We're building a three-axis motion platform (heave, pitch and roll) for a rental firm. They hire units to test labs and trade-show simulators, where one week it carries a seat with a rider and the next an antenna or a sensor. It gets loaded into vans, dropped on hall floors and run eight hours a day by people who didn't read the sheet. Plan on 150 a year, at no more than €3,500 each to build.

It carries 100 kg, with the centre of gravity up to 300 mm above the top and 50 mm off centre. I want 130 mm of heave, 15 degrees of pitch and roll each way from mid-height, 200 mm/s, and short bursts of 0.4 g. Someone will lean on it, so allow 200 N sideways at the edge. The top should be no higher than 650 mm when it's down, flat, at least 420 mm across every way, and left blank because they drill their own fixtures. Keep it inside an 850 mm square of floor, loose cables aside, and under 80 kg. With a rider it gets bolted down with M12 floor anchors. It runs indoors (IP20, up to 40 °C) from a 230 V single-phase wall socket, 1.4 kW at most. If power goes or someone hits the emergency stop, the load must stay up. The stop button has to reach an operator's table 2 m away. One technician should be able to swap a failed drive on site within an hour.

We have our own machining, sheet-metal and assembly shop. Outside we can buy castings, mouldings, printed parts, extrusions, forgings, grinding, plating and circuit boards, plus the usual catalogue drive parts.

## Design

## What one corner has to carry

I start with three lifting points on a 225 mm radius. At 15° the load's centre moves (300 + 76)·sin 15° + 50·cos 15° = 146 mm towards one of them. That point carries 981/3 × (1 + 2 × 146/217) = 767 N, or about 870 N along the leg with its share of the plate, its own rod and the leg's lean. It must do so all day.

In a 0.4 g burst the spinning parts count too. I estimate their inertia at 124 kg per leg, seen at the rod. The leg then needs 870 × 1.4 + 124 × 3.9 = 1.70 kN.

## Three legs that also stop the twist

Each leg has a horizontal hinge at its foot, a driven slide and a ball joint at the top. The hinge axes are tangential, so each leg stays in its own radial plane. Together they block yaw and side travel, and leave heave, pitch and roll.

| Question | Chosen | Alternative | Why it loses |
|---|---|---|---|
| Yaw and sway | three hinged legs | six ball-ended legs | 69 + 3 × 7 = 90 kg, over 80, and twice the servos |
| Yaw and sway | three hinged legs | ball-ended legs and a sliding centre post | another guide to wear, in the drive box's place |
| Motor position | beside the screw, by belt | in line | 135 mm longer leg; top at about 710 mm, over 650 |
| Screw lead | 5 mm | 10 mm | halves rated force to about 680 N, under 870 |

The feet stand at 290 mm radius and the legs lean in. Another 70 mm of radius would make the base about 861 mm wide, over the limit. One trade-off remains: at 15° of tilt the centre of the three balls drifts sideways by about 4 mm.

## From motor to ball

A 400 W servo drives a 16 × 5 ball screw through a 1:1 toothed belt.

- **Speed:** 3,000 rpm × 5 mm = 250 mm/s.
- **Rated force:** 1.27 N m × 2π × 0.85 / 0.005 m = 1.36 kN, against 870 N steady.
- **Peak force:** 3.8 N m gives 4.06 kN, against 1.70 kN. I size the structure for 4 kN.
- **Screw:** its 13.5 kN rating is 3.3 times the peak.
- **Brake:** holding 870 N takes 0.69 N m at the motor; the brake gives 1.3.

Two angular-contact bearings take the thrust. An acetal shoe in the piston runs on a steel key and stops the nut turning.

## A long rod in a short barrel

A 200 N push at the plate's edge puts up to about 210 N sideways on one ball. I allow 300 N, because unequally loaded leaning legs add some. At full stroke the ball is 263 mm beyond the bush's middle, and the piston's middle is only 43 mm below it.

- **Rod, 35 mm outside and 25 inside:** 300 × 263 / 3,113 mm³ = 25 MPa.
- **Rod adapter, 13.75 mm at its M16 neck:** 300 × 62 / 255 mm³ = 73 MPa, and 27 MPa more from 4 kN of thrust.
- **Bush:** 300 × 306/43 = 2.1 kN, or 3.8 MPa.
- **Foot journal, 20 mm:** each pillow block takes 2.0 kN of thrust and 300 × 582/116 = 1.5 kN of side moment. On a 12.7 mm lever that is 57 MPa. I estimate about twice that where the bar is counterbored for its screws, which C45 carries, as it yields at about 305 MPa.

The price of the low leg is play: about 0.45 mm in total at the ball, fully out.

Polyurethane buffers stand 5 mm beyond each end of the stroke. With legs stalled on opposite buffers I estimate 39.3° of swing in ball joints that allow 40°, so this needs a test.

## Floor and top

The base is 10 mm steel on six rubber feet in its corners, with tipping lines 254 mm from the middle. That suits low loads moved gently. A tall load standing free could tip, so the controller must hold tilting to a safe pace, still to be worked out, until switches feel all six anchors tight. Where those switches sit and how they are wired has to be worked out too. For a rider, six M12 anchors pass through steel sleeves 1 mm shorter than the feet, so tightening ends steel on floor and not on rubber.

The top is a blank 6 mm steel hexagon, 476 mm across flats. A tapped M6 gets one diameter of thread in it. Its bosses lean 8° to line up with the legs.

## Materials and processes at 150 a year

Every leg is the same, so leg parts run at 450 a year. That repays extrusion dies (115 m of barrel a year) but hardly a die-casting tool, so the housings are milled.

| Pieces | Material | Process |
|---|---|---|
| Base, pads, top, nut plate | S235 | laser, drilled; all but the top tapped |
| Plate bosses, anchor sleeves | S235 | turned; the bosses' slanted faces milled |
| Trunnion, rod adapter | C45 | turned, milled |
| Rod | C45 | turned from tube, milled, ground, chromed |
| Guide key | C45 | sawn, milled |
| Belt case, cover, bearing block, front cap | 6061-T6 | milled, pockets with cutter radii |
| Piston | 6061-T6 | turned, milled |
| Barrel, heat sink | 6063-T6 | extruded to one constant section, sawn, drilled, tapped; the barrel also bored and honed |
| Bearing gland | 11SMnPb30 | turned |
| Rod bush | phosphor bronze | turned |
| Key shoe, screw guide | acetal | milled, turned |
| Buffers | TPU | turned |
| Box shell; floor and panel; resistor and fin guards | DC01; 5052-H32; DX51D | laser, bent where needed |
| Boards | FR4 | etched, assembled |

Motors, screws, belts, pulleys, bearings, pillow blocks, ball joints, seals, switches, power supply and connectors are bought.

## Drive box, heat and stopping

One box on the base drives all three motors. Its finned front sheds 27 W. With 0.21 m² at 4 W/m²K it runs 32 K above the air, or 72 °C in a 40 °C hall, without a fan. The fins lie horizontally, which is poor for rising air, hence the low coefficient. At 72 °C they can burn a hand, so a slotted steel guard stands 4 mm before them, held by the four screws at the box's ends. The sum leaves the guard out, so how hot fins and guard run has to be tested.

A descending load returns energy to a 200 W braking resistor under an earthed, slotted guard. The stop button has two contacts, each holding its own relay. Either relay cuts the mains to the drives and drops the brakes; the drives hold the legs for 0.3 s while the brakes close.

Motor and encoder cables have inline connectors at each leg, and P-clips hold the motor cables, the mains cord and the stop lead to the base. The encoder cables still lie loose and could snag; they need P-clips too. No wire reaches the top.

## Assembly and swapping a leg

Pads and sleeves are welded to the base. Box and resistor follow, then the finished legs, each located by two dowels and held by four M10 bolts. The plate comes last: it is held over the rear stud while the other rods run out to it.

To swap a leg, support the plate, free one ball stud, undo four bolts and part two connectors. Two encoder cables lie round the right barrel and must be lifted off it before that leg comes out. A motor comes off with the belt case shut, but it takes the leg's only brake with it, so the plate must be supported then too. A new belt needs the leg off the base.

## Check against the brief

| Target | Verdict |
|---|---|
| 100 kg, offset as given, all day | met: 870 N of 1.36 kN rated |
| Eight hours a day | not shown: screw and bearing life has to be worked out, and wear of bush, shoe and belt tested |
| Vans and drops | not shown: a drop height has to be agreed, then the shock on feet, hinges and drive box worked out |
| Heave 130 mm | met: 151 mm |
| Tilt 15° from mid-height | met, one axis at a time: needs 59 of 75 mm; pitch and roll together are held to 18° from level, where 15° of both makes 21°; the buyer has to say if that is wanted |
| 200 mm/s | met bolted down: 250; not met free-standing, where tilting must keep to a pace still to be worked out |
| 0.4 g bursts | to be tested bolted down, as inertia is estimated; not met free-standing, where tilts must stay gentler |
| 200 N sideways | met in strength, bolted down: about 114 of 305 MPa in the foot bar; tipping when free-standing has to be worked out |
| Top 650 mm or lower | to be checked: 578 mm as drawn, so the screws' brakes may add 72 at most |
| Blank top, 420 mm across | met: 476 |
| 850 mm square | met: 740 × 681 |
| Under 80 kg | 69 kg estimated; to be weighed |
| M12 anchors | met: six 13 mm holes |
| 230 V, 1.4 kW | to be tested; a centred 0.4 g burst at 200 mm/s takes about 0.7 kW before motor losses |
| IP20, 40 °C | to be tested; vents are 3 mm wide |
| Load stays up | not met: the brake acts through the belt, so a broken belt frees that leg. Each screw needs its own spring-applied brake, tripped when the belt fails, in place of the motor's, as the 24 V supply can't hold six open; its catching distance has to be worked out, and it adds length, weight and cost |
| Stop button at 2 m | met: the lead must cover 2 m of floor and the table's height; with 0.8 m from its plug down through the base to the rear edge that is 2 + 0.75 + 0.8 = 3.55 m. A 3 m lead falls 0.55 m short, so it is 4 m long |
| Leg swap in an hour | to be tested, and the drive box's swap as well |
| €3,500 | not costed, so prices have to be gathered before release; identical legs, flat laser-cut plates and catalogue bearings serve it |

A power cut at full speed near the end of the stroke may end on a buffer. I estimate that hit at 5 kN, above the 4 kN I size for, so the leg has to be recalculated for it.

## Dropping and tipping still to design out

The model that follows has neither the brakes on the screws nor the switches at the anchors. Both hold up its release. So does the pace missed free-standing: the buyer has yet to say whether every tall load may be anchored. If not, the feet must stand wider.

design.py (build123d, millimetres) builds the pieces and their assembly, and ends with product, the parts list, where each made piece names the folder of its shop programs. Part 1 of 4:

FILE: design.py
"""Three-legged servo motion platform: each leg is a foot hinge, a fold-back electric cylinder and a ball joint."""

import math

from build123d import *


# Layout
LEG_NAMES = ("rear", "left", "right")
AZIMUTHS = (90, 210, 330)
HINGE_R = 290  # foot hinges, from the middle
BALL_R = 225  # ball joints, from the middle of the top plate
STROKE = 150
EXTENDED = (9, 70, 41)  # how far each rod is out
OVERRUN = 5  # from each end of the stroke to its buffer: the drive stops a leg short of it, and it stops the leg within the ball joints' swing
LEAD_IN = 0.5
SLIP = 0.04  # comes off a spigot
PRESS, SOFT_PRESS = 0.06, 0.3  # go on to a pressed bush or shoe, and a polyurethane ring
PITCH = {3: 0.5, 4: 0.7, 5: 0.8, 6: 1, 8: 1.25, 10: 1.5}
CLEARANCE = {3: 3.4, 4: 4.5, 5: 5.5, 6: 6.6, 10: 11}
SINK_D = {3: 6.72}  # countersinks for ISO 10642
CBORE_D, CBORE_H = 11, 6.5  # for ISO 4762 M6
FINE = 1.5  # pitch of the rod's and the ball joint's threads
RELIEF, RELIEF_OVER = 3, 0.5  # their run-out grooves: width, and diameter beyond an inside thread

# Base
BASE_APOTHEM, BASE_END, BASE_T, BASE_CORNER = 362, 226, 10, 3
FRONT_WINDOW, FRONT_WINDOW_Y = (105, 105), -173
SIDE_WINDOW, SIDE_WINDOW_AT = (60, 105), (160, 75)
WINDOW_CORNER = 5
PAD_L, PAD_W, PAD_T = 136, 216, 6
FOOT_D, FOOT_SOLE, FOOT_H, FOOT_M = 50, 43, 25, 6
FOOT_HOLE, FOOT_RECESS, FOOT_SEAT, FOOT_WASHER = 6.4, 13, 7, (14.6, 1)
FOOT_AT = (336, 99)  # outward and sideways at each leg: in the corners of the base
ANCHOR_D, ANCHOR_Y = 13, 95  # for six M12 floor anchors, which it needs under a rider or any tall load
SLEEVE_D, SLEEVE_LIFT = 30, 1  # under each anchor: tightening presses the feet in by 1, and then clamps steel to the floor
SLEEVE_SEAT, SLEEVE_PILOT = 18, (17.7, 3)  # its hole in the base, and the spigot that places it for welding

# Pillow block UCP204
BLOCK_H, BLOCK_L, BLOCK_W, BLOCK_TOP, BLOCK_BODY, BLOCK_FOOT = 33.3, 127, 38, 65, 26, 14
BLOCK_BOLTS, BLOCK_SLOT, BLOCK_M = 95, (18, 13), 10
BLOCK_SOLE, BLOCK_SEAT, BLOCK_WEB, BLOCK_CROWN, BLOCK_BLEND = 12, (28, 26), 16, 4, 2  # the casting: sole, raised bolt seats, the web under the ring, and its radii
NIPPLE_TURN, NIPPLE_BOSS, NIPPLE_M, NIPPLE_L = 45, (11, 1), 6, 5
INSERT_BORE, INSERT_D, INSERT_W, INSERT_RIM, INSERT_L, INSERT_SHORT = 20, 47, 17, 28.2, 31, 12.7
GRUB_Z, GRUB_TURNS = 13.5, (-30, -150)
BLOCK_Y = 58  # each side of the leg
DOWEL_D, DOWEL_L, DOWEL_AT = 6, 24, (57, 12)  # one in each block's foot; the two set the hinge's axis

# Trunnion
TRUNNION_D, TRUNNION_BODY, TRUNNION_L, TRUNNION_SEAT = 36, 86, 156, 6  # the seat lies above the hinge
TRUNNION_COLLAR, JOURNAL_D, CENTRE_D = 26, INSERT_BORE - 0.02, 6.7  # a centre hole of 60 degrees in each end
TRUNNION_SCREWS, TRUNNION_GRIP = (16, 62), 10

# Belt case
CASE_IN, CASE_OUT, CASE_W, CASE_H, CASE_CORNER = 36, 112, 76, 44, 3
CASE_ROOF, COVER_T, REGISTER_H, REGISTER_PLAY = 8, 6, 1.5, 0.1
POCKET_IN, POCKET_OUT, POCKET_W, POCKET_CORNER = 29.5, 108.5, 60, 6.5
LUG_L, LUG_GAP = 30, 48  # the walls thicken over the trunnion
COVER_SCREWS = [(x, y) for x in (-24, 98) for y in (-34, 34)]
COVER_TAP, TRUNNION_TAP = 7.5, 16
MOTOR_X, TENSION = 77.5, 3  # belt centres, and the travel of the motor in its slots
NUT_PLATE_W, NUT_PLATE_T, NUT_PLATE_CORNER, NUT_PLATE_HOLE, NUT_PLATE_END = 58.5, 5, 5, 46, 31  # its inner end, from the screw's axis
KEEPERS, KEEPER_SLOT, KEEPER = ((38, -12), (38, 12)), 4.5, (4, 6)  # two shoulder screws keep it under the roof when the motor is off

# Servo motor, 60 frame
MOTOR_W, MOTOR_L, MOTOR_CORNER = 60, 127, 17
MOTOR_PILOT, MOTOR_PILOT_H, MOTOR_HOLES = 50, 3, 49.5  # holes on a circle of 70
MOTOR_EAR, MOTOR_FLANGE, MOTOR_STATOR, MOTOR_SHOULDER = 7, 14, 84, 97  # heights above the mounting face
MOTOR_SHAFT, MOTOR_SHAFT_L = 14, 30
POWER_OUTLET, ENCODER_OUTLET = (11, 20, 22), (10, 22, 24)
POWER_OUTLET_Z, ENCODER_OUTLET_Z = 67, 110
COVER_CIRCLE, OUTLET_SCREWS, OUTLET_SUNK, MOTOR_COVER_SCREW = 55, ((-4.5, -5.5), (4.5, 5.5)), (6.2, 2.4), (3, 5)  # the bright screws of the rear housing and both outlets

# Belt drive, HTD 5M
BELT_PITCH, BELT_W, BELT_TEETH, BELT_BACK, BELT_LAND, TOOTH_D, TOOTH_SUNK = 5, 15, 55, 1.2, 0.57, 2.9, 0.55
PULLEY_TEETH, PULLEY_D, PULLEY_FACE, PULLEY_FLANGE, PULLEY_FLANGE_T, PULLEY_HUB, PULLEY_HUB_L = 24, 37.05, 17, 42, 1.5, 30, 8
MOTOR_KEY, SCREW_KEY, KEY_L = (5, 3), (3, 1.8), 16  # DIN 6885 A: width, and depth in the shaft

# Barrel
BARREL_W, BARREL_L, BARREL_CORNER, BORE = 60, 255, 4, 50  # the bore is extruded under size, bored, and honed to H7
PORTS, PORT_D, PORT_TAP = 46, 5, 19  # corner ports, tapped M6
SLOT_Y, SLOT_MOUTH, SLOT_W, SLOT_LIP, SLOT_DEEP = 13, 5.3, 6.6, 1.5, 4.5  # switch slots, as extruded: within 0.15
SEAT_D, SEAT_L, FUNNEL_ANGLE = 52, 13, 15  # seats of the two spigots; a cone leads the piston's strips from each into the bore
FUNNEL_L = (SEAT_D - BORE) / 2 / math.tan(math.radians(FUNNEL_ANGLE))
GREASE_Z = 128  # the port opens on the bare screw once the rod is 110 out
BREATHER_Z, BREATHER_D, BREATHER_H, BREATHER_M, BREATHER_PITCH, BREATHER_L = 28, 19, 5, 10, 1, 4.5  # the air that the rod displaces passes here
O_RING_D, O_RING_CORD, O_GROOVE_D, O_GROOVE_W = 49.5, 1.5, 49.6, 2.2
GUIDE_W, GUIDE_T, GUIDE_L, GUIDE_X, GUIDE_Z = 8, 5, 200, 25.5, 22  # key against turning
GUIDE_GROOVE, GUIDE_SCREWS = 8.4, (10, 70, 130, 190)  # the groove is left as extruded; the countersunk screws centre the key in it
GUIDE_NOSE = (6, 1.5)  # both ends taper, to find the shoe: length, and each side
SWITCH_L, SWITCH_W = 22, 5
SWITCH_OPENS, SWITCH_REACH = 1, 1.5  # past the stroke, and beyond the magnet's edges: it is open from 1 to 19, and the pressed buffer is at 8

# Thrust bearings
BEARING_BORE, BEARING_D, BEARING_W, BEARING_RIM, BEARING_ABUT = 12, 32, 10, 18.4, 27  # 7201 B, sealed: they keep the screw's grease from the belt
HOUSING_T, HOUSING_SPIGOT, HOUSING_PILOT_D, HOUSING_PILOT = 16, 5.5, 44, 5
GLAND_D, GLAND_T, GLAND_NOSE_D, GLAND_NOSE, GLAND_HOLE = 50, 4, 31.8, 2, 18
GLAND_CIRCLE, GLAND_SCREWS, GLAND_TAP = 41, 6, 9.5
LOCKNUT_D, LOCKNUT_H = 22, 8
LOWER_BUFFER, UPPER_BUFFER, BUFFER_SUNK = (28, 19, 14), (44, 36, 11), 2  # outside, bore, height

# Ball screw 16 x 5
SCREW_D, SCREW_LEAD, SCREW_L, SCREW_JOURNAL, SCREW_END_D, SCREW_END, SCREW_TIP = 16, 5, 236, 27.5, 10, 28, 9
SCREW_END_TAP, PULLEY_WASHER = 10, (16, 4.3, 1.2)  # an M4 screw in its end draws the pulley against the locknut
NUT_D, NUT_L, NUT_FLANGE, NUT_FLANGE_T, NUT_FLATS, NUT_CIRCLE = 28, 40, 48, 10, 40, 38
TIP_GUIDE, CIRCLIP_GROOVE, CIRCLIP_T = (24.6, 10.1, 6), 9.6, 1

# Piston
PISTON_D, PISTON_L, PISTON_PILOT, PISTON_TAP = 49.2, 34, 17, 11.5
PISTON_MOUTH_D, PISTON_MOUTH = 35.02, 6  # a plain bore, 35 H7, ahead of the thread: it centres the rod by its ground shank
STRIP_D, STRIP_T, STRIP_W, STRIP_Z, STRIP_GAP = 49.97, 1.5, 6.3, (4.75, 29.25), 14
MAGNET_D, MAGNET_W, MAGNET_Z = 49, 15, 17  # longer than the overrun, so that it cannot pass a switch
SWITCH_BEYOND = SWITCH_OPENS + SWITCH_REACH + MAGNET_W / 2
GROOVE_PLAY, KEYWAY_W, KEYWAY_X = 0.2, 9, 20  # the keyway clears the key: only the shoe touches it
SHOE_L, SHOE_W, SHOE_T, SHOE_CORNER, SHOE_SLOT, SHOE_X, SHOE_Z = 14, 13, 5, 2, 8.1, 18.5, 9

# Rod and front cap
ROD_M, ROD_D, ROD_BORE, ROD_L = 35, 34.95, 25, 240  # 35 f7 once chromed
ROD_THREAD, ROD_POCKET_D, ROD_POCKET = 12, 29, 24  # the rod pushes with its end face, and pulls by the thread; the nut reaches into the pocket
ROD_FLATS, ROD_FLAT_L, ROD_FLAT_BELOW = 32, 16, 3
ADAPTER_D, ADAPTER_T, ADAPTER_FLATS = 33, 4, 30
ADAPTER_M, ADAPTER_PLUG, ADAPTER_STUD, ROD_SOCKET = 27, 30, 20, 34
CAP_T, CAP_SPIGOT, CAP_BOSS, CAP_BOSS_D, CAP_HOLE = 10, 10, 20, 48, 36
BUSH_D, BUSH_BORE, BUSH_L, BUSH_GROOVE = 41, 35.06, 20, (37, 3)  # pressing closes the bore by 0.025, which leaves 0.06 on the chromed rod
WIPER_D, WIPER_H, WIPER_MOUTH, WIPER_LAND = 43, 5, 40, 1.5  # closed groove for a DHS 35 wiper

# Axial ball joint M16 x 1.5, from the middle of the ball
JOINT_M, BALL_D, BALL_SWING = 16, 25, 40
SOCKET_L, SOCKET_D, SOCKET_NECK, SOCKET_NECK_Z, SOCKET_BLEND, SOCKET_HEX, SOCKET_HEX_H, SOCKET_TAP = 62, 41, 23, -30, 10, 24, 10, 24
BOOT_D, BOOT_LOW, BOOT_TOP, BOOT_T = 44, -7, 15, 1.5
STUD_NECK, STUD_HEX, STUD_HEX_Z, STUD_THREAD_Z, STUD_L = 12.5, 14, 21, 28, 62
JAM_NUT_AF, JAM_NUT_H = 24, 8

# Top plate
PLATE_SIDE, PLATE_T, PLATE_CORNER = 275, 6, 2  # its cut edges are deburred by hand
BOSS_D, BOSS_L, BOSS_Z = 28, 30, 41
BOSS_TILT = 8  # the bosses lean as the legs do, so the ball joints are straight when the plate is level
PIN_D, PIN_L, PIN_Y, PIN_PROUD = 3, 10, 11, 3  # two spring pins place and clock each boss for welding

# Drive box
BOX_AT, BOX_TURN = (-3, -40), -17
BOX_L, BOX_W, BOX_H = 248, 104, 165
FLOOR_T, EAR, EAR_SLOTS, EAR_SLOT_W = 3, 13, (262, 32), 5  # the screws in the ears go down past the heads at the box's ends
PANEL_T, SHELL_T, SHELL_BEND, BOX_CORNER = 2, 1.5, 1.5, 2
SHELL_FRONT = -31  # the ends reach forward to the heat sink's base
TAB_L, TAB_W, TAB_Y, TAB_SCREW_X = 36, 16, 10, 115
VENTS, VENT_PITCH, VENT, VENT_Y = 20, 7, (56, 3), 14
FINS, FIN_T, FIN_PITCH, FIN_H, SINK_T = 16, 2.5, 10.5, 22, 8
SINK_SCREW_X, SINK_SCREW_Z, SINK_TAP = 108, (20, 140), 8
FIN_GUARD_GAP, FIN_GUARD_BACK = 4, -20  # the fins can burn a hand: a slotted guard stands before them, and its ends reach back to here
FIN_VENTS, FIN_VENT_RISE, FIN_VENT_Y = (32, 2), 70, -40  # slots side by side in its front and in each end, in two rows
CLINCH_HOLE = 4.2
BOARD_T, BOARD_HOLE, BOARD_TOP, STANDOFF_H = 1.6, 3.2, 161, 8
POWER_BOARD, CONTROL_BOARD = (216, 150), (216, 65)
POWER_HOLES_X, POWER_HOLES_GAP = (-102, -18, 102), (1, 13)  # screws stand between the fins
CONTROL_HOLES = [(x, y) for x in (-102, -5, 102) for y in (-26, 10)]
MODULE, MODULE_X, MODULE_GAP, MODULE_ACCESS = (44.4, 22, 5.4), (-19, 31, 81), 7, 7  # SDIP-25L
MODULE_SCREWS, MODULE_ROWS = 39.3, (-11.77, 13.46)  # its two slots, and its signal and power pins from their line
RECTIFIER, RECTIFIER_X, RECTIFIER_ACCESS = (28.6, 28.6, 7.3), -57.5, 9  # on the heat sink, in line with the modules
MAINS_X, LOOP_X, MOTOR_TERMINAL_X, ENCODER_X = -35.3, -62, (82, 4, 43), (89, 16, 52)
USB_X, LAMP_X, BUS_X = -96, -39, (-55, -15)
TERMINAL, TERMINAL_MOUTH, TERMINAL_PLUG = (8.6, 12), (6.6, 8), (15, 10)  # pluggable terminals: depth and height
MOTOR_POLES, MAINS_POLES = (5, 5.08, 35.6), (3, 5.08, 25.4)  # number, pitch, width; both have screw flanges
CORD_GRIP, CORD_GRIP_Y, CORD_GRIP_Z, GRIP_TONGUE = (17, 6, 10), 14, 6, (8, 1.5)  # the mains plug's saddle, which clamps the cord's jacket
LOOP_POLES, LOOP_PLUG = (4, 3.81, 16.6), (11, 10)  # the stop loop has a smaller plug of its own; should it shake out, the machine stops
FEED_POLES, DUMP_POLES, INLET_POLES = (3, 7.62, 22.9), (2, 7.62, 15.2), (4, 5.08, 22.3)  # inside the box
LINK, LINK_MOUTH, LINK_PLUG = (22.9, 8.9, 9), (20.3, 6.3, 6.5), (22, 6, 4)  # box header for a ribbon of 12
BUS_TERMINAL, BUS_MOUTH, USB = (12.8, 7.3, 9.2), (11.2, 5.3, 6), (12, 11, 16.5)
DSUB, DSUB_SHELL, DSUB_POSTS, HOOD = (30.8, 12.5, 12.4), (16.9, 8.3, 6.2), 25, (32, 15, 34)  # DE-9
CUT_OUT_PLAY = 0.8
SUPPLY, SUPPLY_AT, SUPPLY_HOLES = (99, 82, 30), (-52, 49), (74, 62)
RESISTOR, RESISTOR_EARS, RESISTOR_AT, RESISTOR_HOLES = (130, 60, 30), (165, 2), (-14, 102), 147  # behind the box, on the base, which takes its heat
THERMOSTAT, THERMOSTAT_X = (16, 9), -20  # on the resistor's back
RESISTOR_POLES, THERMOSTAT_POLES = (2, 7.62, 30.5), (2, 5.08, 20.3)  # their sockets in the rear wall: the link and the stop loop keep apart
WALL_SOCKETS, WALL_SOCKET_Z = ((66, RESISTOR_POLES), (22, THERMOSTAT_POLES)), 76
WALL_SOCKET_EAR, WALL_SOCKET_TAIL = (8, 2), (1.6, 8, 8)  # each ear, and what passes the wall: wider than its poles by, high, deep
WALL_CLIP_AT, WALL_CLIP_HOLE = (76, 46), 6.4  # the P-clip of the resistor's lead, and the hole of its clinch nut
GUARD_X, GUARD_L, GUARD_DEEP, GUARD_H, GUARD_LIP, GUARD_GAP = -4, 194, 88, 94, 15, 1  # a slotted hood over the resistor, its leads and both plugs
GUARD_SCREWS, GUARD_SCREW_OUT, GUARD_HOLES = 150, 8, (4, 5.5)  # two in the box and two in the base, with room for the bends' scatter
GUARD_VENTS = (24, 10)  # in roof and back, and in each end
EARTH_AT, BOND_AT, BOND_Y = ((45, 35), (20, 35)), (-110, 35), 94  # studs inside and outside the rear wall, and the screw in the base
TAG_T, TAG_L, TAG_BARREL, LOCK_WASHER_T = 0.8, 18, 2.5, 0.9
STOP_AT, STOP_W, STOP_H, STOP_SPLIT, STOP_WALL, STOP_HOLES, STOP_TRAVEL = (0, 500), 68, 53, 27, 2.5, (54, 40), 5  # on the floor behind the rear leg
POWER_COUPLER, COUPLER_BOOT, COUPLER_HOOD, COUPLER_SHELLS = (15, 12, 36), (16, 13, 18), (32, 15, 36), 22
HOOD_RIBS, HOOD_RIB_PITCH, HOOD_COLLAR = 3, 7, (16, 5)  # the couplers' hoods have ribs for the fingers, and a collar round the cable
POWER_WIRES = {"feed": (-18.5, 127), "dump": (99, 49), "link": (-101, 52)}  # x, z of their sockets
FUSE_X, FUSE_Z, FUSE_PEG = (-40, -29.5), 142.5, (11.25, 2.7)  # a holder's peg: below its first pin, and its hole
DSUB_LEGS, USB_LEGS = (7.6, 3.2), (6.3, 2.3)  # from the board's edge, and their holes
CONTROL_WIRES = {"inlet": (14, 104), "link": (-92, 120)}
SUPPLY_POLES, SUPPLY_POLE_PITCH, SUPPLY_STEP = 5, 9.5, (17, 13)  # live, neutral, earth, 0 V, 24 V

# Cables
MAINS_D, TRUNK_D, LEAD_D, SENSOR_D, WIRE_D, CORE_D, RIBBON_T = 8, 7, 5, 3, 2.5, 2, 1
JACKET_Y, EARTH_BOW = 26, 6  # an earth core has slack, so that it is the last to pull out
CLAMP_W, CLAMP_T, CLAMP_LINER, CLAMP_REACH, CLAMP_SQUEEZE = 12, 0.8, 1.5, 12, 1  # rubber-lined steel P-clips, a size under their cables
CLAMP_AT = {"mains": (-2, -242, 180), "left": (-141, -264, 270), "right": (-82, -212, 175), "rear": (-74, -243, 190), "stop": (30, -95, 90)}  # x, y, heading
COIL_Y, COIL_R, COIL_TURNS = 90, 120, 5  # the stop lead's 4 m lie coiled under the base until it is set up
SWITCH_WRAPS = [[(36, 16, 88), (44, 30, 84), (60, 34, 83), (95, 34, 84)], [(36, -8, 85), (40, 22, 78), (56, 34, 77), (95, 34, 79)]]  # round the motor, in the leg's frame
ROUTES = {  # how the loose cables lie
    "mains": [(-50, -99, 201), (-22, -130, 159), (15, -153, 109), (50, -206, 63), (-58, -207, 66), (-73, -179, 96), (-124, -172, 132),
              (-180, -163, 114), (-197, -131, 96), (-174, -91, 95), (-122, -90, 123), (-90, -103, 155), (-49, -116, 174), (-14, -123, 156),
              (1, -114, 106), (-3, -113, 55)],
    "stop": [(-61, -90, 210), (-27, -108, 199), (-2, -119, 161), (13, -127, 111), (24, -140, 55), (29, -130, 26), (63, -22, 7)],
    "stop station": [(62, 150, 11), (22, 230, 10), (2, 310, 4), (0, 390, 6)],
    "left motor cable": [(-11, -110, 199), (14, -134, 135), (45, -150, 78), (16, -179, 45), (-25, -178, 57), (-32, -148, 115), (-24, -138, 156),
                         (-47, -132, 197), (-88, -135, 210), (-135, -151, 195), (-161, -179, 157), (-160, -208, 100), (-147, -230, 53),
                         (-146, -298, 31), (-170, -325, 12), (-216, -322, 6), (-278, -281, 6), (-324, -241, 13), (-354, -217, 62)],
    "right motor cable": [(24, -118, 201), (34, -147, 120), (27, -170, 63), (-11, -201, 44), (-118, -196, 40), (-129, -160, 39),
                          (-100, -121, 40), (-29, -121, 44), (45, -165, 46), (105, -212, 70), (155, -228, 94)],
    "rear motor cable": [(64, -130, 201), (82, -159, 115), (68, -179, 63), (27, -207, 47), (-30, -229, 43), (-112, -243, 41), (-156, -208, 46),
                         (-151, -147, 46), (-175, -70, 40), (-172, -5, 40), (-135, 62, 46), (-85, 118, 46)],
    "left encoder cable": [(63, 0, 250), (117, -8, 238), (196, -35, 221), (262, -78, 209), (280, -125, 196), (268, -166, 179), (236, -200, 148),
                           (189, -215, 114), (129, -216, 86), (69, -206, 77), (-2, -184, 79), (-63, -167, 89), (-126, -143, 99), (-174, -153, 92),
                           (-184, -198, 83), (-169, -246, 63), (-167, -295, 39), (-206, -340, 9), (-275, -323, 5), (-327, -282, 13)],
    "right encoder cable": [(100, -14, 245), (151, -24, 225), (200, -40, 211), (263, -80, 198), (280, -125, 186), (268, -166, 169), (237, -200, 138),
                            (189, -216, 104), (129, -220, 71), (69, -205, 58), (-2, -186, 66), (-69, -176, 74), (-126, -185, 65), (-132, -231, 58),
                            (-80, -264, 52), (0, -262, 55), (75, -260, 77)],
    "rear encoder cable": [(103, 3, 258), (116, 38, 236), (124, 66, 175), (126, 82, 112), (115, 95, 60)],
    "left motor lead": [(-357, -196, 175)],
    "left encoder lead": [(-344, -213, 210), (-367, -217, 176)],
    "right motor lead": [(333, -218, 181), (296, -239, 164)],
    "right encoder lead": [(330, -215, 218), (320, -238, 189), (270, -259, 134)],
    "rear motor lead": [(-11, 407, 174), (-6, 426, 115), (-11, 399, 59), (-13, 340, 45), (-18, 271, 45), (-40, 222, 44)],
    "rear encoder lead": [(-27, 386, 217), (-43, 385, 189), (-50, 390, 151), (-35, 414, 103), (1, 408, 56), (12, 339, 45), (16, 276, 45),
                          (37, 228, 45)],
    "left lower switch": [(-347, -217, 173), (-366, -218, 164)],
    "left upper switch": [(-340, -219, 171), (-363, -217, 161)],
    "right lower switch": [(351, -176, 173), (346, -213, 171), (306, -250, 153), (265, -257, 126)],
    "right upper switch": [(352, -177, 167), (347, -215, 164), (306, -249, 146), (265, -260, 124)],
    "rear lower switch": [(-24, 402, 166), (-6, 431, 131), (4, 424, 80), (4, 384, 51), (5, 281, 46), (33, 228, 43)],
    "rear upper switch": [(-25, 404, 160), (-12, 427, 120), (23, 420, 74), (22, 383, 52), (24, 282, 44), (39, 227, 43)],
}

# Heights above the floor
BASE_TOP = FOOT_H + BASE_T
PAD_TOP = BASE_TOP + PAD_T
HINGE_Z = PAD_TOP + BLOCK_H
PLATE_Z = (BOSS_Z + BOSS_L) * math.cos(math.radians(BOSS_TILT))  # above the balls

# Stations along a leg, from its hinge, with the rod drawn in
CASE_Z = TRUNNION_SEAT + COVER_T
CASE_TOP = CASE_Z + CASE_H
CEILING = CASE_TOP - CASE_ROOF
BARREL_Z = CASE_TOP + HOUSING_T
CAP_Z = BARREL_Z + BARREL_L
BEARING_Z = CASE_TOP
SCREW_Z = BEARING_Z + 2 * BEARING_W
PULLEY_Z = BEARING_Z - LOCKNUT_H  # the hubs' ends
PULLEY_L = PULLEY_HUB_L + 2 * PULLEY_FLANGE_T + PULLEY_FACE
BELT_Z = PULLEY_Z - PULLEY_HUB_L - PULLEY_FLANGE_T - PULLEY_FACE / 2
KEY_Z = PULLEY_Z - 2 - KEY_L / 2
GLAND_Z = SCREW_Z + GLAND_NOSE  # 0.5 clear of the block, so that its screws clamp the outer rings
BUFFER_Z = GLAND_Z + GLAND_T - BUFFER_SUNK
PISTON_Z = BUFFER_Z + LOWER_BUFFER[2] + OVERRUN + NUT_FLANGE_T
ROD_Z = PISTON_Z + PISTON_PILOT
BALL_Z = ROD_Z + ROD_L + ADAPTER_T + SOCKET_L
BUSH_Z = CAP_Z - CAP_BOSS + BUFFER_SUNK

# Stations in the drive box
SINK_L, SINK_H = BOX_L - 2 * SHELL_T, BOX_H - FLOOR_T - PANEL_T
SINK_Y = -BOX_W / 2 + FIN_H + SINK_T  # its flat back
SINK_MIDDLE = SINK_Y - SINK_T / 2
WALL_Y = BOX_W / 2 - SHELL_T
POWER_Y, CONTROL_Y = SINK_Y + STANDOFF_H, BOX_W / 2 - STANDOFF_H  # the boards' undersides
POWER_Z, CONTROL_Z = BOARD_TOP - POWER_BOARD[1] / 2, BOARD_TOP - CONTROL_BOARD[1] / 2
FRONT_ROW, REAR_ROW = POWER_Y + BOARD_T, CONTROL_Y - BOARD_T  # the faces that carry the sockets
FIN_GAPS = [FLOOR_T + (FIN_T + FIN_PITCH) / 2 + k * FIN_PITCH for k in range(FINS - 1)]
MODULE_Z = FIN_GAPS[MODULE_GAP]
POWER_SCREWS = [(x, FIN_GAPS[k]) for x in POWER_HOLES_X for k in POWER_HOLES_GAP]
MODULE_SCREW_AT = [(x + side * MODULE_SCREWS / 2, MODULE_Z) for x in MODULE_X for side in (-1, 1)]
CONTROL_SCREWS = [(x, CONTROL_Z + y) for x, y in CONTROL_HOLES]
SUPPLY_SCREWS = [(SUPPLY_AT[0] + a * SUPPLY_HOLES[0] / 2, SUPPLY_AT[1] + b * SUPPLY_HOLES[1] / 2) for a in (-1, 1) for b in (-1, 1)]
WALL_SOCKET_SCREWS = [(x + a * (width + WALL_SOCKET_EAR[0]) / 2, WALL_SOCKET_Z) for x, (_, _, width) in WALL_SOCKETS for a in (-1, 1)]
WALL_CLIP_SCREW = (WALL_CLIP_AT[0] - CLAMP_REACH, WALL_CLIP_AT[1])
GUARD_WALL_SCREWS = [(GUARD_X + a * GUARD_SCREWS / 2, GUARD_H + GUARD_SCREW_OUT) for a in (-1, 1)]
GUARD_FOOT_SCREWS = [(x, BOX_W / 2 + GUARD_DEEP + GUARD_SCREW_OUT) for x, _ in GUARD_WALL_SCREWS]
LID_SCREWS = [(side * x, y) for x, y in ((SINK_SCREW_X, SINK_MIDDLE), (TAB_SCREW_X, TAB_Y)) for side in (-1, 1)]

UP, DOWN = (Align.CENTER, Align.CENTER, Align.MIN), (Align.CENTER, Align.CENTER, Align.MAX)


def grid(width, depth):
    """The four corners of a centred hole pattern."""
    return [(a * width / 2, b * depth / 2) for a in (-1, 1) for b in (-1, 1)]


def polar(radius, angle, side=0):
    """The point that lies radius out along that direction, and side to the left of it."""
    c, s = math.cos(math.radians(angle)), math.sin(math.radians(angle))
    return radius * c - side * s, radius * s + side * c


def half_section(*points):
    """The sketch that is revolved about Z, from its corners (radius, z)."""
    with BuildSketch(Plane.XZ) as section:
        Polygon(*points, align=None)
    return section.sketch


def rims(part, *rims_at):
    """The round edges about Z that have these (diameter, z)."""
    return [e for e in part.edges().filter_by(GeomType.CIRCLE) for d, z in rims_at
            if abs(2 * e.radius - d) < 0.005 and (e.arc_center - Vector(0, 0, z)).length < 0.005]


def blind_thread(m, depth):
    """A tapped hole down from the origin, with the run-out and the point of its tap drill."""
    core, drilled = (m - PITCH[m]) / 2, depth + 3 * PITCH[m]
    with BuildPart() as hole:
        revolve(half_section((0, 0), (m / 2, 0), (m / 2, -depth), (core, -depth), (core, -drilled), (0, -drilled - 0.36 * core)), Axis.Z)
    return hole.part


def blind_hole(d, depth):
    """A drilled hole down from the origin, with its point."""
    with BuildPart() as hole:
        revolve(half_section((0, 0), (d / 2, 0), (d / 2, -depth), (0, -depth - 0.3 * d)), Axis.Z)
    return hole.part


def on_base(x, y):
    """Where a point of the drive box's plan lies on the base."""
    u, v = polar(x, BOX_TURN, y)
    return BOX_AT[0] + u, BOX_AT[1] + v


def clamp_frame(name):
    """Origin under a P-clip's loop, x along its cable, the screw at +y. The stop lead's clip hangs under the base."""
    x, y, heading = CLAMP_AT[name]
    return Pos(x, y, FOOT_H) * Rot(0, 0, heading) * Rot(180, 0, 0) if name == "stop" else Pos(x, y, BASE_TOP) * Rot(0, 0, heading)


BASE_CORNERS = [polar(BASE_APOTHEM, a, side * BASE_END / 2) for a in AZIMUTHS for side in (-1, 1)]
BLOCK_HOLES = grid(BLOCK_BOLTS, 2 * BLOCK_Y)
DOWELS = [(DOWEL_AT[0], DOWEL_AT[1] + side * BLOCK_Y) for side in (-1, 1)]
ANCHORS = [(0, side * ANCHOR_Y) for side in (-1, 1)]
BASE_BOLTS, BASE_DOWELS, BASE_ANCHORS = [[polar(HINGE_R + x, a, y) for a in AZIMUTHS for x, y in spots] for spots in (BLOCK_HOLES, DOWELS, ANCHORS)]
BASE_THREADS = {
    BLOCK_M: BASE_BOLTS,
    FOOT_M: [polar(FOOT_AT[0], a, side * FOOT_AT[1]) for a in AZIMUTHS for side in (-1, 1)],
    5: [on_base(RESISTOR_AT[0] + side * RESISTOR_HOLES / 2, RESISTOR_AT[1]) for side in (-1, 1)]
       + [tuple((clamp_frame(name) * Pos(0, CLAMP_REACH)).position)[:2] for name in CLAMP_AT],
    4: [on_base(x, y) for x, y in [*grid(*EAR_SLOTS), (BOND_AT[0], BOND_Y), *GUARD_FOOT_SCREWS]],
}
PLATE_PINS = [polar(BALL_R - PLATE_Z * math.tan(math.radians(BOSS_TILT)), a, side * PIN_Y) for a in AZIMUTHS for side in (-1, 1)]
BOSS_PINS = [Pos(0, side * PIN_Y, BOSS_L) * Rot(0, BOSS_TILT, 0) for side in (-1, 1)]
NUT_HOLES = [polar(NUT_CIRCLE / 2, a) for a in (45, 135, 225, 315)]
GLAND_HOLES = [polar(GLAND_CIRCLE / 2, 360 * k / GLAND_SCREWS) for k in range(GLAND_SCREWS)]


# Base and top plate


def make_base_plate():
    with BuildPart() as base:
        with BuildSketch() as outline:
            Polygon(*BASE_CORNERS, align=None)
            fillet(outline.vertices(), BASE_CORNER)
            with Locations((0, FRONT_WINDOW_Y)):
                RectangleRounded(*FRONT_WINDOW, WINDOW_CORNER, mode=Mode.SUBTRACT)
            with Locations(SIDE_WINDOW_AT, (-SIDE_WINDOW_AT[0], SIDE_WINDOW_AT[1])):
                RectangleRounded(*SIDE_WINDOW, WINDOW_CORNER, mode=Mode.SUBTRACT)
        extrude(amount=BASE_T)
        for d, places in (*BASE_THREADS.items(), (DOWEL_D, BASE_DOWELS), (SLEEVE_SEAT, BASE_ANCHORS)):
            with Locations(*places):
                Hole(d / 2)
    return base.part


def make_bearing_pad():
    with BuildPart() as pad:
        with BuildSketch():
            RectangleRounded(PAD_L, PAD_W, BASE_CORNER)
        extrude(amount=PAD_T)
        with Locations(*ANCHORS):
            Hole(ANCHOR_D / 2)
        for d, places in ((BLOCK_M, BLOCK_HOLES), (DOWEL_D, DOWELS)):  # tapped and reamed through pad and base once they are welded
            with Locations(*places):
                Hole(d / 2)
    return pad.part


def make_anchor_sleeve():
    """Its origin is on the base's underside."""
    length, (pilot, high) = FOOT_H - SLEEVE_LIFT, SLEEVE_PILOT
    with BuildPart() as sleeve:
        Cylinder(SLEEVE_D / 2, length, align=DOWN)
        Cylinder(pilot / 2, high, align=UP)
        Hole(ANCHOR_D / 2)
        chamfer(rims(sleeve, (pilot, high), (SLEEVE_D, -length)), LEAD_IN)
    return sleeve.part


def make_top_plate():
    """Its upper face is blank: it is drilled to suit the seat or fixture that it is to carry."""
    hole = blind_hole(PIN_D, PIN_PROUD + LEAD_IN)
    with BuildPart() as plate:
        with BuildSketch() as outline:
            RegularPolygon(PLATE_SIDE, 6)
            fillet(outline.vertices(), PLATE_CORNER)
        extrude(amount=PLATE_T)
        with Locations(*[Pos(x, y) * Rot(180, 0, 0) for x, y in PLATE_PINS]):
            add(hole, mode=Mode.SUBTRACT)
    return plate.part


def make_plate_boss():
    hole = blind_hole(PIN_D, PIN_L - PIN_PROUD)
    with BuildPart() as boss:
        Cylinder(BOSS_D / 2, 2 * BOSS_L, align=UP)
        Hole(JOINT_M / 2)
        chamfer(rims(boss, (BOSS_D, 0), (JOINT_M, 0)), LEAD_IN)
        split(bisect_by=Plane(Pos(0, 0, BOSS_L) * Rot(0, BOSS_TILT, 0)), keep=Keep.BOTTOM)
        with Locations(*BOSS_PINS):
            add(hole, mode=Mode.SUBTRACT)
    return boss.part


# Foot of a cylinder


def make_trunnion():
    shoulder = BLOCK_Y - INSERT_SHORT
    with BuildPart() as trunnion:
        Cylinder(TRUNNION_D / 2, TRUNNION_BODY)
        Cylinder(TRUNNION_COLLAR / 2, 2 * shoulder)
        Cylinder(JOURNAL_D / 2, TRUNNION_L)
        chamfer(rims(trunnion, *[(d, side * z / 2) for d, z in ((JOURNAL_D, TRUNNION_L), (TRUNNION_D, TRUNNION_BODY)) for side in (-1, 1)]), 2 * LEAD_IN)
        with Locations(*[Rot(turn, 0, 0) * Pos(0, 0, TRUNNION_L / 2) for turn in (0, 180)]):
            Cone(0, CENTRE_D / 2, CENTRE_D / 2 / math.tan(math.radians(30)), align=DOWN, mode=Mode.SUBTRACT)
        with Locations((0, TRUNNION_SEAT, 0)):  # the case sits in this notch
            Box(TRUNNION_D, TRUNNION_D, CASE_W + 2 * REGISTER_PLAY, align=(Align.CENTER, Align.MIN, Align.CENTER), mode=Mode.SUBTRACT)
        with Locations(Plane.XZ.offset(TRUNNION_GRIP - TRUNNION_SEAT)):
            with Locations(*grid(*TRUNNION_SCREWS)):
                Hole(CLEARANCE[6] / 2)
                Cylinder(CBORE_D / 2, TRUNNION_D, align=UP, mode=Mode.SUBTRACT)
    return trunnion.part


def case_outline():
    with BuildSketch() as outline:
        with Locations(((CASE_OUT - CASE_IN) / 2, 0)):
            RectangleRounded(CASE_IN + CASE_OUT, CASE_W, CASE_CORNER)
    return outline.sketch


def pocket_corners(inset=0):
    """The belt room, as corners (x, y, radius)."""
    wide, narrow, lug = POCKET_W / 2 - inset, LUG_GAP / 2 - inset, LUG_L / 2 + inset
    hollow, nose, ramp = POCKET_CORNER - inset, POCKET_CORNER + inset, (POCKET_W - LUG_GAP) / 2
    upper = [(POCKET_OUT - inset, wide, hollow), (lug + ramp / 2, wide, hollow), (lug - ramp / 2, narrow, nose),
             (ramp / 2 - lug, narrow, nose), (-lug - ramp / 2, wide, hollow), (inset - POCKET_IN, wide, hollow)]
    return upper + [(x, -y, r) for x, y, r in upper[::-1]]


def rounded_outline(corners):
    with BuildSketch() as outline:
        Polygon(*[c[:2] for c in corners], align=None)
        for x, y, radius in corners:
            if radius:
                fillet(outline.vertices().sort_by_distance((x, y))[0], radius)
    return outline.sketch


def make_belt_case():
    with BuildPart() as case:
        extrude(case_outline(), amount=CASE_H)
        extrude(rounded_outline(pocket_corners()), amount=CASE_H - CASE_ROOF, mode=Mode.SUBTRACT)
        Hole(HOUSING_PILOT_D / 2)
        chamfer(rims(case, (HOUSING_PILOT_D, CASE_H)), LEAD_IN)
        with Locations(*grid(PORTS, PORTS)):
            Hole(CLEARANCE[6] / 2)
        with Locations(*KEEPERS):
            Hole(3 / 2)
        with BuildSketch():  # the motor is drawn outward by a spring balance to tension the belt, with the cover on
            with Locations((MOTOR_X, 0)):
                SlotCenterToCenter(TENSION, MOTOR_PILOT + 2 * REGISTER_PLAY)
                with Locations(*grid(MOTOR_HOLES, MOTOR_HOLES)):
                    SlotCenterToCenter(TENSION, CLEARANCE[5])
        extrude(amount=CASE_H, mode=Mode.SUBTRACT)
        for m, depth, places in ((3, COVER_TAP, COVER_SCREWS), (6, TRUNNION_TAP, grid(*TRUNNION_SCREWS))):
            hole = blind_thread(m, depth)
            with Locations(*[Pos(x, y) * Rot(180, 0, 0) for x, y in places]):
                add(hole, mode=Mode.SUBTRACT)
    return case.part


def make_case_cover():
    with BuildPart() as cover:
        extrude(case_outline(), amount=COVER_T)
        extrude(rounded_outline(pocket_corners(REGISTER_PLAY)), amount=COVER_T + REGISTER_H)
        with Locations(*grid(*TRUNNION_SCREWS)):
            Hole(CLEARANCE[6] / 2)
        with Locations(*[Pos(x, y) * Rot(180, 0, 0) for x, y in COVER_SCREWS]):
            CounterSinkHole(CLEARANCE[3] / 2, SINK_D[3] / 2, counter_sink_angle=90)
    return cover.part


def make_nut_plate():
    """It takes the motor's four screws, and slides with the motor. Its origin is the screw's axis."""
    end = MOTOR_X + NUT_PLATE_W / 2
    with BuildPart() as plate:
        with BuildSketch():
            with Locations(((NUT_PLATE_END + end) / 2, 0)):
                RectangleRounded(end - NUT_PLATE_END, NUT_PLATE_W, NUT_PLATE_CORNER)
            with Locations(*KEEPERS):
                SlotCenterToCenter(TENSION, KEEPER_SLOT, mode=Mode.SUBTRACT)
        extrude(amount=NUT_PLATE_T)
        with Locations((MOTOR_X, 0)):
            Hole(NUT_PLATE_HOLE / 2)
            with Locations(*grid(MOTOR_HOLES, MOTOR_HOLES)):
                Hole(5 / 2)
    return plate.part


# Cylinder


def make_bearing_block():
    top, spigot, pilot = HOUSING_T + HOUSING_SPIGOT, SEAT_D - SLIP, HOUSING_PILOT_D - SLIP
    hole = blind_thread(3, GLAND_TAP)
    with BuildPart() as block:
        with BuildSketch():
            RectangleRounded(BARREL_W, BARREL_W, BARREL_CORNER)
        extrude(amount=HOUSING_T)
        Cylinder(spigot / 2, top, align=UP)
        Cylinder(pilot / 2, HOUSING_PILOT, align=DOWN)
        Hole(BEARING_ABUT / 2)
        Cylinder(BEARING_D / 2, top, align=UP, mode=Mode.SUBTRACT)
        chamfer(rims(block, (spigot, top), (BEARING_D, top), (pilot, -HOUSING_PILOT)), LEAD_IN)
        with BuildSketch(Plane.XY.offset(HOUSING_T + HOUSING_SPIGOT / 2)):
            Circle(SEAT_D / 2)
            Circle(O_GROOVE_D / 2, mode=Mode.SUBTRACT)
        extrude(amount=O_GROOVE_W / 2, both=True, mode=Mode.SUBTRACT)
        with Locations(*grid(PORTS, PORTS)):
            Hole(CLEARANCE[6] / 2)
        with Locations(*[(x, y, top) for x, y in GLAND_HOLES]):
            add(hole, mode=Mode.SUBTRACT)
    return block.part


def make_bearing_gland():
    with BuildPart() as gland:
        Cylinder(GLAND_D / 2, GLAND_T, align=UP)
        Cylinder(GLAND_NOSE_D / 2, GLAND_NOSE, align=DOWN)
        Hole(GLAND_HOLE / 2)
        Cylinder(BEARING_ABUT / 2, GLAND_NOSE, align=DOWN, mode=Mode.SUBTRACT)  # it bears on the outer ring only
        with Locations((0, 0, GLAND_T)):
            Cylinder(LOWER_BUFFER[0] / 2, BUFFER_SUNK, align=DOWN, mode=Mode.SUBTRACT)
        chamfer(rims(gland, (GLAND_NOSE_D, -GLAND_NOSE), (LOWER_BUFFER[0], GLAND_T)), LEAD_IN)
        with Locations(*[(x, y, GLAND_T) for x, y in GLAND_HOLES]):
            CounterSinkHole(CLEARANCE[3] / 2, SINK_D[3] / 2, counter_sink_angle=90)
    return gland.part


def plain_ring(outside, bore, height):
    """A ring with a lead-in at both ends of its outside."""
    with BuildPart() as ring:
        Cylinder(outside / 2, height, align=UP)
        Hole(bore / 2)
        chamfer(rims(ring, (outside, 0), (outside, height)), LEAD_IN)
    return ring.part


def make_lower_buffer():
    """Cast polyurethane, 95 Shore A: a hit at full speed (6 J) presses it in by about 3, at 5 kN."""
    return plain_ring(LOWER_BUFFER[0] + SOFT_PRESS, *LOWER_BUFFER[1:])


def make_upper_buffer():
    return plain_ring(UPPER_BUFFER[0] + SOFT_PRESS, *UPPER_BUFFER[1:])


def make_screw_guide():
    return plain_ring(*TIP_GUIDE)


def slot_section():
    """A switch slot in the face at +x, as corners (x, y) from its middle line."""
    face, lip, floor = BARREL_W / 2, BARREL_W / 2 - SLOT_LIP, BARREL_W / 2 - SLOT_DEEP
    half = [(face, SLOT_MOUTH / 2), (lip, SLOT_MOUTH / 2), (lip, SLOT_W / 2), (floor, SLOT_W / 2)]
    return half + [(x, -y) for x, y in half[::-1]]


def barrel_section(bore=BORE):
    with BuildSketch() as section:
        RectangleRounded(BARREL_W, BARREL_W, BARREL_CORNER)
        Circle(bore / 2, mode=Mode.SUBTRACT)
        Rectangle(GUIDE_X, GUIDE_GROOVE, align=(Align.MIN, Align.CENTER), mode=Mode.SUBTRACT)
        with Locations(*grid(PORTS, PORTS)):
            Circle(PORT_D / 2, mode=Mode.SUBTRACT)
        with PolarLocations(0, 4):
            with Locations((0, -SLOT_Y), (0, SLOT_Y)):
                Polygon(*slot_section(), align=None, mode=Mode.SUBTRACT)
    return section.sketch


def make_barrel():
    with BuildPart() as barrel:
        extrude(barrel_section(), amount=BARREL_L)
        with Locations(Plane.YX, Plane.XY.offset(BARREL_L)):
            Cylinder(SEAT_D / 2, SEAT_L, align=DOWN, mode=Mode.SUBTRACT)
            with Locations((0, 0, -SEAT_L)):
                Cone(BORE / 2, SEAT_D / 2, FUNNEL_L, align=DOWN, mode=Mode.SUBTRACT)
            with Locations(*grid(PORTS, PORTS)):
                Cylinder(6 / 2, PORT_TAP, align=DOWN, mode=Mode.SUBTRACT)
        chamfer(rims(barrel, (SEAT_D, 0), (SEAT_D, BARREL_L)), LEAD_IN)
        with Locations(*[Pos(BARREL_W / 2, 0, GUIDE_Z + z) * Rot(0, 90, 0) for z in GUIDE_SCREWS]):
            CounterSinkHole(CLEARANCE[3] / 2, SINK_D[3] / 2, BARREL_W / 4, counter_sink_angle=90)
        with Locations(Pos(0, BARREL_W / 2, GREASE_Z) * Rot(-90, 0, 0)):
            Cylinder(5 / 2, BARREL_W / 4, align=DOWN, mode=Mode.SUBTRACT)
        with Locations(Pos(0, -BARREL_W / 2, BREATHER_Z) * Rot(90, 0, 0)):
            Cylinder(BREATHER_M / 2, BARREL_W / 4, align=DOWN, mode=Mode.SUBTRACT)
    return barrel.part

def make_guide_key():
    nose, taper = GUIDE_NOSE
    with BuildPart() as key:
        with BuildSketch():
            half = [(0, GUIDE_W / 2 - taper), (nose, GUIDE_W / 2), (GUIDE_L - nose, GUIDE_W / 2), (GUIDE_L, GUIDE_W / 2 - taper)]
            Polygon(*[(x, -y) for x, y in half], *half[::-1], align=None)
        extrude(amount=GUIDE_T)
        with Locations(*[(x, 0) for x in GUIDE_SCREWS]):
            Hole(3 / 2)
    return key.part


PISTON_GROOVES = [(z, STRIP_W + GROOVE_PLAY, STRIP_D - 2 * STRIP_T) for z in STRIP_Z] + [(MAGNET_Z, MAGNET_W + GROOVE_PLAY, MAGNET_D - 2 * STRIP_T)]


def make_piston():
    hole = blind_thread(5, PISTON_TAP)
    with BuildPart() as piston:
        Cylinder(PISTON_D / 2, PISTON_L, align=UP)
        Hole(NUT_D / 2)
        with Locations((0, 0, PISTON_PILOT)):
            Cylinder(ROD_M / 2, PISTON_L, align=UP, mode=Mode.SUBTRACT)
            Cylinder((ROD_M + RELIEF_OVER) / 2, RELIEF, align=UP, mode=Mode.SUBTRACT)
        with Locations((0, 0, PISTON_L)):
            Cylinder(PISTON_MOUTH_D / 2, PISTON_MOUTH, align=DOWN, mode=Mode.SUBTRACT)
        chamfer(rims(piston, (PISTON_D, 0), (PISTON_D, PISTON_L), (NUT_D, 0), (PISTON_MOUTH_D, PISTON_L)), LEAD_IN)
        for z, width, floor in PISTON_GROOVES:
            with BuildSketch(Plane.XY.offset(z)):
                Circle(BORE / 2)
                Circle(floor / 2, mode=Mode.SUBTRACT)
            extrude(amount=width / 2, both=True, mode=Mode.SUBTRACT)
        with Locations((KEYWAY_X, 0, 0)):
            Box(BORE, KEYWAY_W, PISTON_L, align=(Align.MIN, Align.CENTER, Align.MIN), mode=Mode.SUBTRACT)
        with BuildSketch(Plane.YZ.offset(SHOE_X)):
            with Locations((0, SHOE_Z)):
                RectangleRounded(SHOE_W, SHOE_L, SHOE_CORNER)
        extrude(amount=BORE, mode=Mode.SUBTRACT)
        with Locations(*[Pos(x, y) * Rot(180, 0, 0) for x, y in NUT_HOLES]):
            add(hole, mode=Mode.SUBTRACT)
    return piston.part


def make_key_shoe():
    """It takes the screw's torque from the piston to the key, on greased acetal."""
    with BuildPart() as shoe:
        with BuildSketch():
            RectangleRounded(SHOE_L + PRESS, SHOE_W + PRESS, SHOE_CORNER + PRESS / 2)
        extrude(amount=SHOE_T)
        chamfer(shoe.edges().group_by(Axis.Z)[0], LEAD_IN)
        with BuildSketch(Plane.XY.offset(KEYWAY_X - SHOE_X)):
            Rectangle(2 * SHOE_L, SHOE_SLOT)
            with GridLocations(SHOE_L + SHOE_SLOT + PRESS, 0, 2, 1):  # both mouths flare at 45 degrees
                RegularPolygon(SHOE_SLOT + LEAD_IN, 4)
        extrude(amount=SHOE_T, mode=Mode.SUBTRACT)
    return shoe.part


def make_rod():
    with BuildPart() as rod:
        Cylinder(ROD_D / 2, ROD_L, align=UP)
        Cylinder(ROD_M / 2, ROD_THREAD, align=UP)
        Hole(ROD_BORE / 2)
        Cylinder(ROD_POCKET_D / 2, ROD_POCKET, align=UP, mode=Mode.SUBTRACT)
        with Locations((0, 0, ROD_L - ROD_SOCKET)):
            Cylinder(ADAPTER_M / 2, ROD_SOCKET, align=UP, mode=Mode.SUBTRACT)
            Cylinder((ADAPTER_M + RELIEF_OVER) / 2, RELIEF, align=UP, mode=Mode.SUBTRACT)
        chamfer(rims(rod, (ROD_M, 0), (ROD_D, ROD_L)), 2 * LEAD_IN)
        with Locations(*[(0, side * (ROD_FLATS + ROD_D) / 2, ROD_L - ROD_FLAT_BELOW) for side in (-1, 1)]):
            Box(ROD_D, ROD_D, ROD_FLAT_L, align=DOWN, mode=Mode.SUBTRACT)
    return rod.part


def adapter_end(m, length):
    """One threaded end, as corners (radius, distance from the collar), from its tip inward."""
    neck = m / 2 - 0.75 * FINE
    return [(m / 2 - 1, length), (m / 2, length - 1), (m / 2, RELIEF), (neck, RELIEF), (neck, 0)]


def make_rod_adapter():
    stud = [(r, ADAPTER_T + z) for r, z in adapter_end(JOINT_M, ADAPTER_STUD)]
    plug = [(r, -z) for r, z in adapter_end(ADAPTER_M, ADAPTER_PLUG)[::-1]]
    with BuildPart() as adapter:
        revolve(half_section((0, stud[0][1]), *stud, (ADAPTER_D / 2, ADAPTER_T), (ADAPTER_D / 2, 0), *plug, (0, -ADAPTER_PLUG)), Axis.Z)
        Box(ADAPTER_FLATS, 2 * ADAPTER_D, 4 * ADAPTER_STUD, mode=Mode.INTERSECT)
    return adapter.part


def make_front_cap():
    spigot = SEAT_D - SLIP
    with BuildPart() as cap:
        with BuildSketch():
            RectangleRounded(BARREL_W, BARREL_W, BARREL_CORNER)
        extrude(amount=CAP_T)
        chamfer(cap.edges().group_by(Axis.Z)[-1], LEAD_IN)
        Cylinder(spigot / 2, CAP_SPIGOT, align=DOWN)
        Cylinder(CAP_BOSS_D / 2, CAP_BOSS, align=DOWN)
        Hole(CAP_HOLE / 2)
        with Locations((0, 0, -CAP_BOSS)):
            Cylinder(BUSH_D / 2, BUFFER_SUNK + BUSH_L, align=UP, mode=Mode.SUBTRACT)
            Cylinder(UPPER_BUFFER[0] / 2, BUFFER_SUNK, align=UP, mode=Mode.SUBTRACT)
        with Locations((0, 0, CAP_T)):
            Cylinder(WIPER_MOUTH / 2, WIPER_LAND, align=DOWN, mode=Mode.SUBTRACT)
        with Locations((0, 0, CAP_T - WIPER_LAND)):
            Cylinder(WIPER_D / 2, WIPER_H, align=DOWN, mode=Mode.SUBTRACT)
        chamfer(rims(cap, (spigot, -CAP_SPIGOT), (UPPER_BUFFER[0], -CAP_BOSS), (BUSH_D, BUFFER_SUNK - CAP_BOSS), (WIPER_MOUTH, CAP_T)), LEAD_IN)
        with BuildSketch(Plane.XY.offset(-CAP_SPIGOT / 2)):
            Circle(SEAT_D / 2)
            Circle(O_GROOVE_D / 2, mode=Mode.SUBTRACT)
        extrude(amount=O_GROOVE_W / 2, both=True, mode=Mode.SUBTRACT)
        with Locations(*[(x, y, CAP_T) for x, y in grid(PORTS, PORTS)]):
            CounterBoreHole(CLEARANCE[6] / 2, CBORE_D / 2, CBORE_H)
    return cap.part


def make_rod_bush():
    with BuildPart() as bush:
        add(plain_ring(BUSH_D + PRESS, BUSH_BORE, BUSH_L))
        chamfer(rims(bush, (BUSH_BORE, 0), (BUSH_BORE, BUSH_L)), LEAD_IN)
        with Locations((0, 0, BUSH_L / 2)):  # holds grease
            Cylinder(BUSH_GROOVE[0] / 2, BUSH_GROOVE[1], mode=Mode.SUBTRACT)
    return bush.part


# Drive box


def sink_section():
    """The heat sink's outline, as corners (y, z) from the foot of its back."""
    corners = [(0, 0), (0, SINK_H)]
    for k in reversed(range(FINS)):
        low, high = k * FIN_PITCH, k * FIN_PITCH + FIN_T
        corners += [(-SINK_T, high), (-SINK_T - FIN_H, high), (-SINK_T - FIN_H, low), (-SINK_T, low)][k == FINS - 1:3 if k == 0 else 4]
    return corners


def make_heat_sink():
    hole = blind_thread(3, SINK_TAP)
    with BuildPart() as sink:
        with BuildSketch(Plane.YZ):
            Polygon(*sink_section(), align=None)
        extrude(amount=SINK_L / 2, both=True)
        with Locations(*[Pos(x, 0, z - FLOOR_T) * Rot(90, 0, 0) for x, z in POWER_SCREWS + MODULE_SCREW_AT]):
            Hole(3 / 2)
        with Locations(Pos(RECTIFIER_X, 0, MODULE_Z - FLOOR_T) * Rot(90, 0, 0)):
            Hole(4 / 2)
        edges = [Pos(side * SINK_SCREW_X, -SINK_T / 2, z) * Rot(turn, 0, 0) for side in (-1, 1) for z, turn in ((0, 180), (SINK_H, 0))]
        ends = [Pos(side * SINK_L / 2, -SINK_T / 2, z) * Rot(0, side * 90, 0) for side in (-1, 1) for z in SINK_SCREW_Z]
        with Locations(*edges, *ends):
            add(hole, mode=Mode.SUBTRACT)
    return sink.part


def make_box_floor():
    with BuildPart() as floor:
        with BuildSketch():
            RectangleRounded(BOX_L + 2 * EAR, BOX_W, BOX_CORNER)
            with Locations(*[(x + math.copysign(EAR / 2, x), y) for x, y in grid(*EAR_SLOTS)]):
                SlotCenterToCenter(EAR, EAR_SLOT_W, mode=Mode.SUBTRACT)
        extrude(amount=FLOOR_T)
        with Locations(*[Pos(x, y) * Rot(180, 0, 0) for x, y in LID_SCREWS]):
            CounterSinkHole(CLEARANCE[3] / 2, SINK_D[3] / 2, counter_sink_angle=90)
    return floor.part


def wall_socket_tail(poles, pitch):
    return poles * pitch + WALL_SOCKET_TAIL[0], *WALL_SOCKET_TAIL[1:]


SHELL_HOLES = [(x, z - FLOOR_T, d) for d, places in ((CLINCH_HOLE, CONTROL_SCREWS + WALL_SOCKET_SCREWS + GUARD_WALL_SCREWS), (WALL_CLIP_HOLE, [WALL_CLIP_SCREW]),
                                                     (4, (*EARTH_AT, BOND_AT)), (CLEARANCE[3], SUPPLY_SCREWS)) for x, z in places]  # in the rear wall: x, z, diameter
SHELL_WINDOWS = [(x, WALL_SOCKET_Z - FLOOR_T, *[size + CUT_OUT_PLAY for size in wall_socket_tail(*poles[:2])[:2]]) for x, poles in WALL_SOCKETS]
NOTCH_W, NOTCH_DEEP = 2, 4  # bend reliefs beside the tabs


def make_box_shell():
    outer = SHELL_BEND + SHELL_T
    with BuildPart() as shell:
        with BuildSketch():
            RectangleRounded(BOX_L, BOX_W, outer)
            RectangleRounded(SINK_L, 2 * WALL_Y, SHELL_BEND, mode=Mode.SUBTRACT)
            with Locations((0, SHELL_FRONT)):
                Rectangle(2 * BOX_L, BOX_W, align=(Align.CENTER, Align.MAX), mode=Mode.SUBTRACT)
        extrude(amount=SINK_H)
        with Locations((0, TAB_Y, 0), (0, TAB_Y, SINK_H)):
            Box(2 * BOX_L, TAB_L + 2 * NOTCH_W, 2 * NOTCH_DEEP, mode=Mode.SUBTRACT)
        with BuildSketch(Plane.XZ.offset(-TAB_Y)):  # four tabs, folded in from the ends
            with Locations((0, SINK_H / 2)):
                RectangleRounded(BOX_L, SINK_H, outer)
                RectangleRounded(SINK_L, SINK_H - 2 * SHELL_T, SHELL_BEND, mode=Mode.SUBTRACT)
                Rectangle(BOX_L - 2 * TAB_W, 2 * SINK_H, mode=Mode.SUBTRACT)
        extrude(amount=TAB_L / 2, both=True)
        with Locations((-TAB_SCREW_X, TAB_Y), (TAB_SCREW_X, TAB_Y)):
            Hole(CLINCH_HOLE / 2)
        with BuildSketch(Plane.YZ):
            with Locations((VENT_Y, SINK_H / 2)):
                with GridLocations(0, VENT_PITCH, 1, VENTS):
                    SlotOverall(*VENT)
            with Locations(*[(SINK_MIDDLE, z) for z in SINK_SCREW_Z]):
                Circle(CLEARANCE[3] / 2)
        extrude(amount=BOX_L, both=True, mode=Mode.SUBTRACT)
        with BuildSketch(Plane.XZ):
            for x, z, d in SHELL_HOLES:
                with Locations((x, z)):
                    Circle(d / 2)
            for x, z, width, high in SHELL_WINDOWS:
                with Locations((x, z)):
                    RectangleRounded(width, high, LEAD_IN)
        extrude(amount=-BOX_W, mode=Mode.SUBTRACT)
    return shell.part


def make_fin_guard():
    """It shares the shell's origin. Its ends fold back over the shell's, under the same screws."""
    outer, depth = SHELL_BEND + SHELL_T, BOX_W + 2 * FIN_GUARD_GAP
    with BuildPart() as guard:
        with BuildSketch(Plane.XY.offset(GUARD_GAP)):
            RectangleRounded(BOX_L + 2 * SHELL_T, depth + 2 * SHELL_T, outer)
            RectangleRounded(BOX_L, depth, SHELL_BEND, mode=Mode.SUBTRACT)
            with Locations((0, FIN_GUARD_BACK)):
                Rectangle(2 * BOX_L, BOX_W, align=(Align.CENTER, Align.MIN), mode=Mode.SUBTRACT)
        extrude(amount=SINK_H - 2 * GUARD_GAP)
        with BuildSketch(Plane.XZ):
            with Locations((0, SINK_H / 2)):
                with GridLocations(VENT_PITCH, FIN_VENT_RISE, FIN_VENTS[0], 2):
                    SlotOverall(*VENT, rotation=90)
        extrude(amount=BOX_W, mode=Mode.SUBTRACT)
        with BuildSketch(Plane.YZ):
            with Locations((FIN_VENT_Y, SINK_H / 2)):
                with GridLocations(VENT_PITCH, FIN_VENT_RISE, FIN_VENTS[1], 2):
                    SlotOverall(*VENT, rotation=90)
            with Locations(*[(SINK_MIDDLE, z) for z in SINK_SCREW_Z]):
                Circle(CLEARANCE[3] / 2)
        extrude(amount=BOX_L, both=True, mode=Mode.SUBTRACT)
    return guard.part
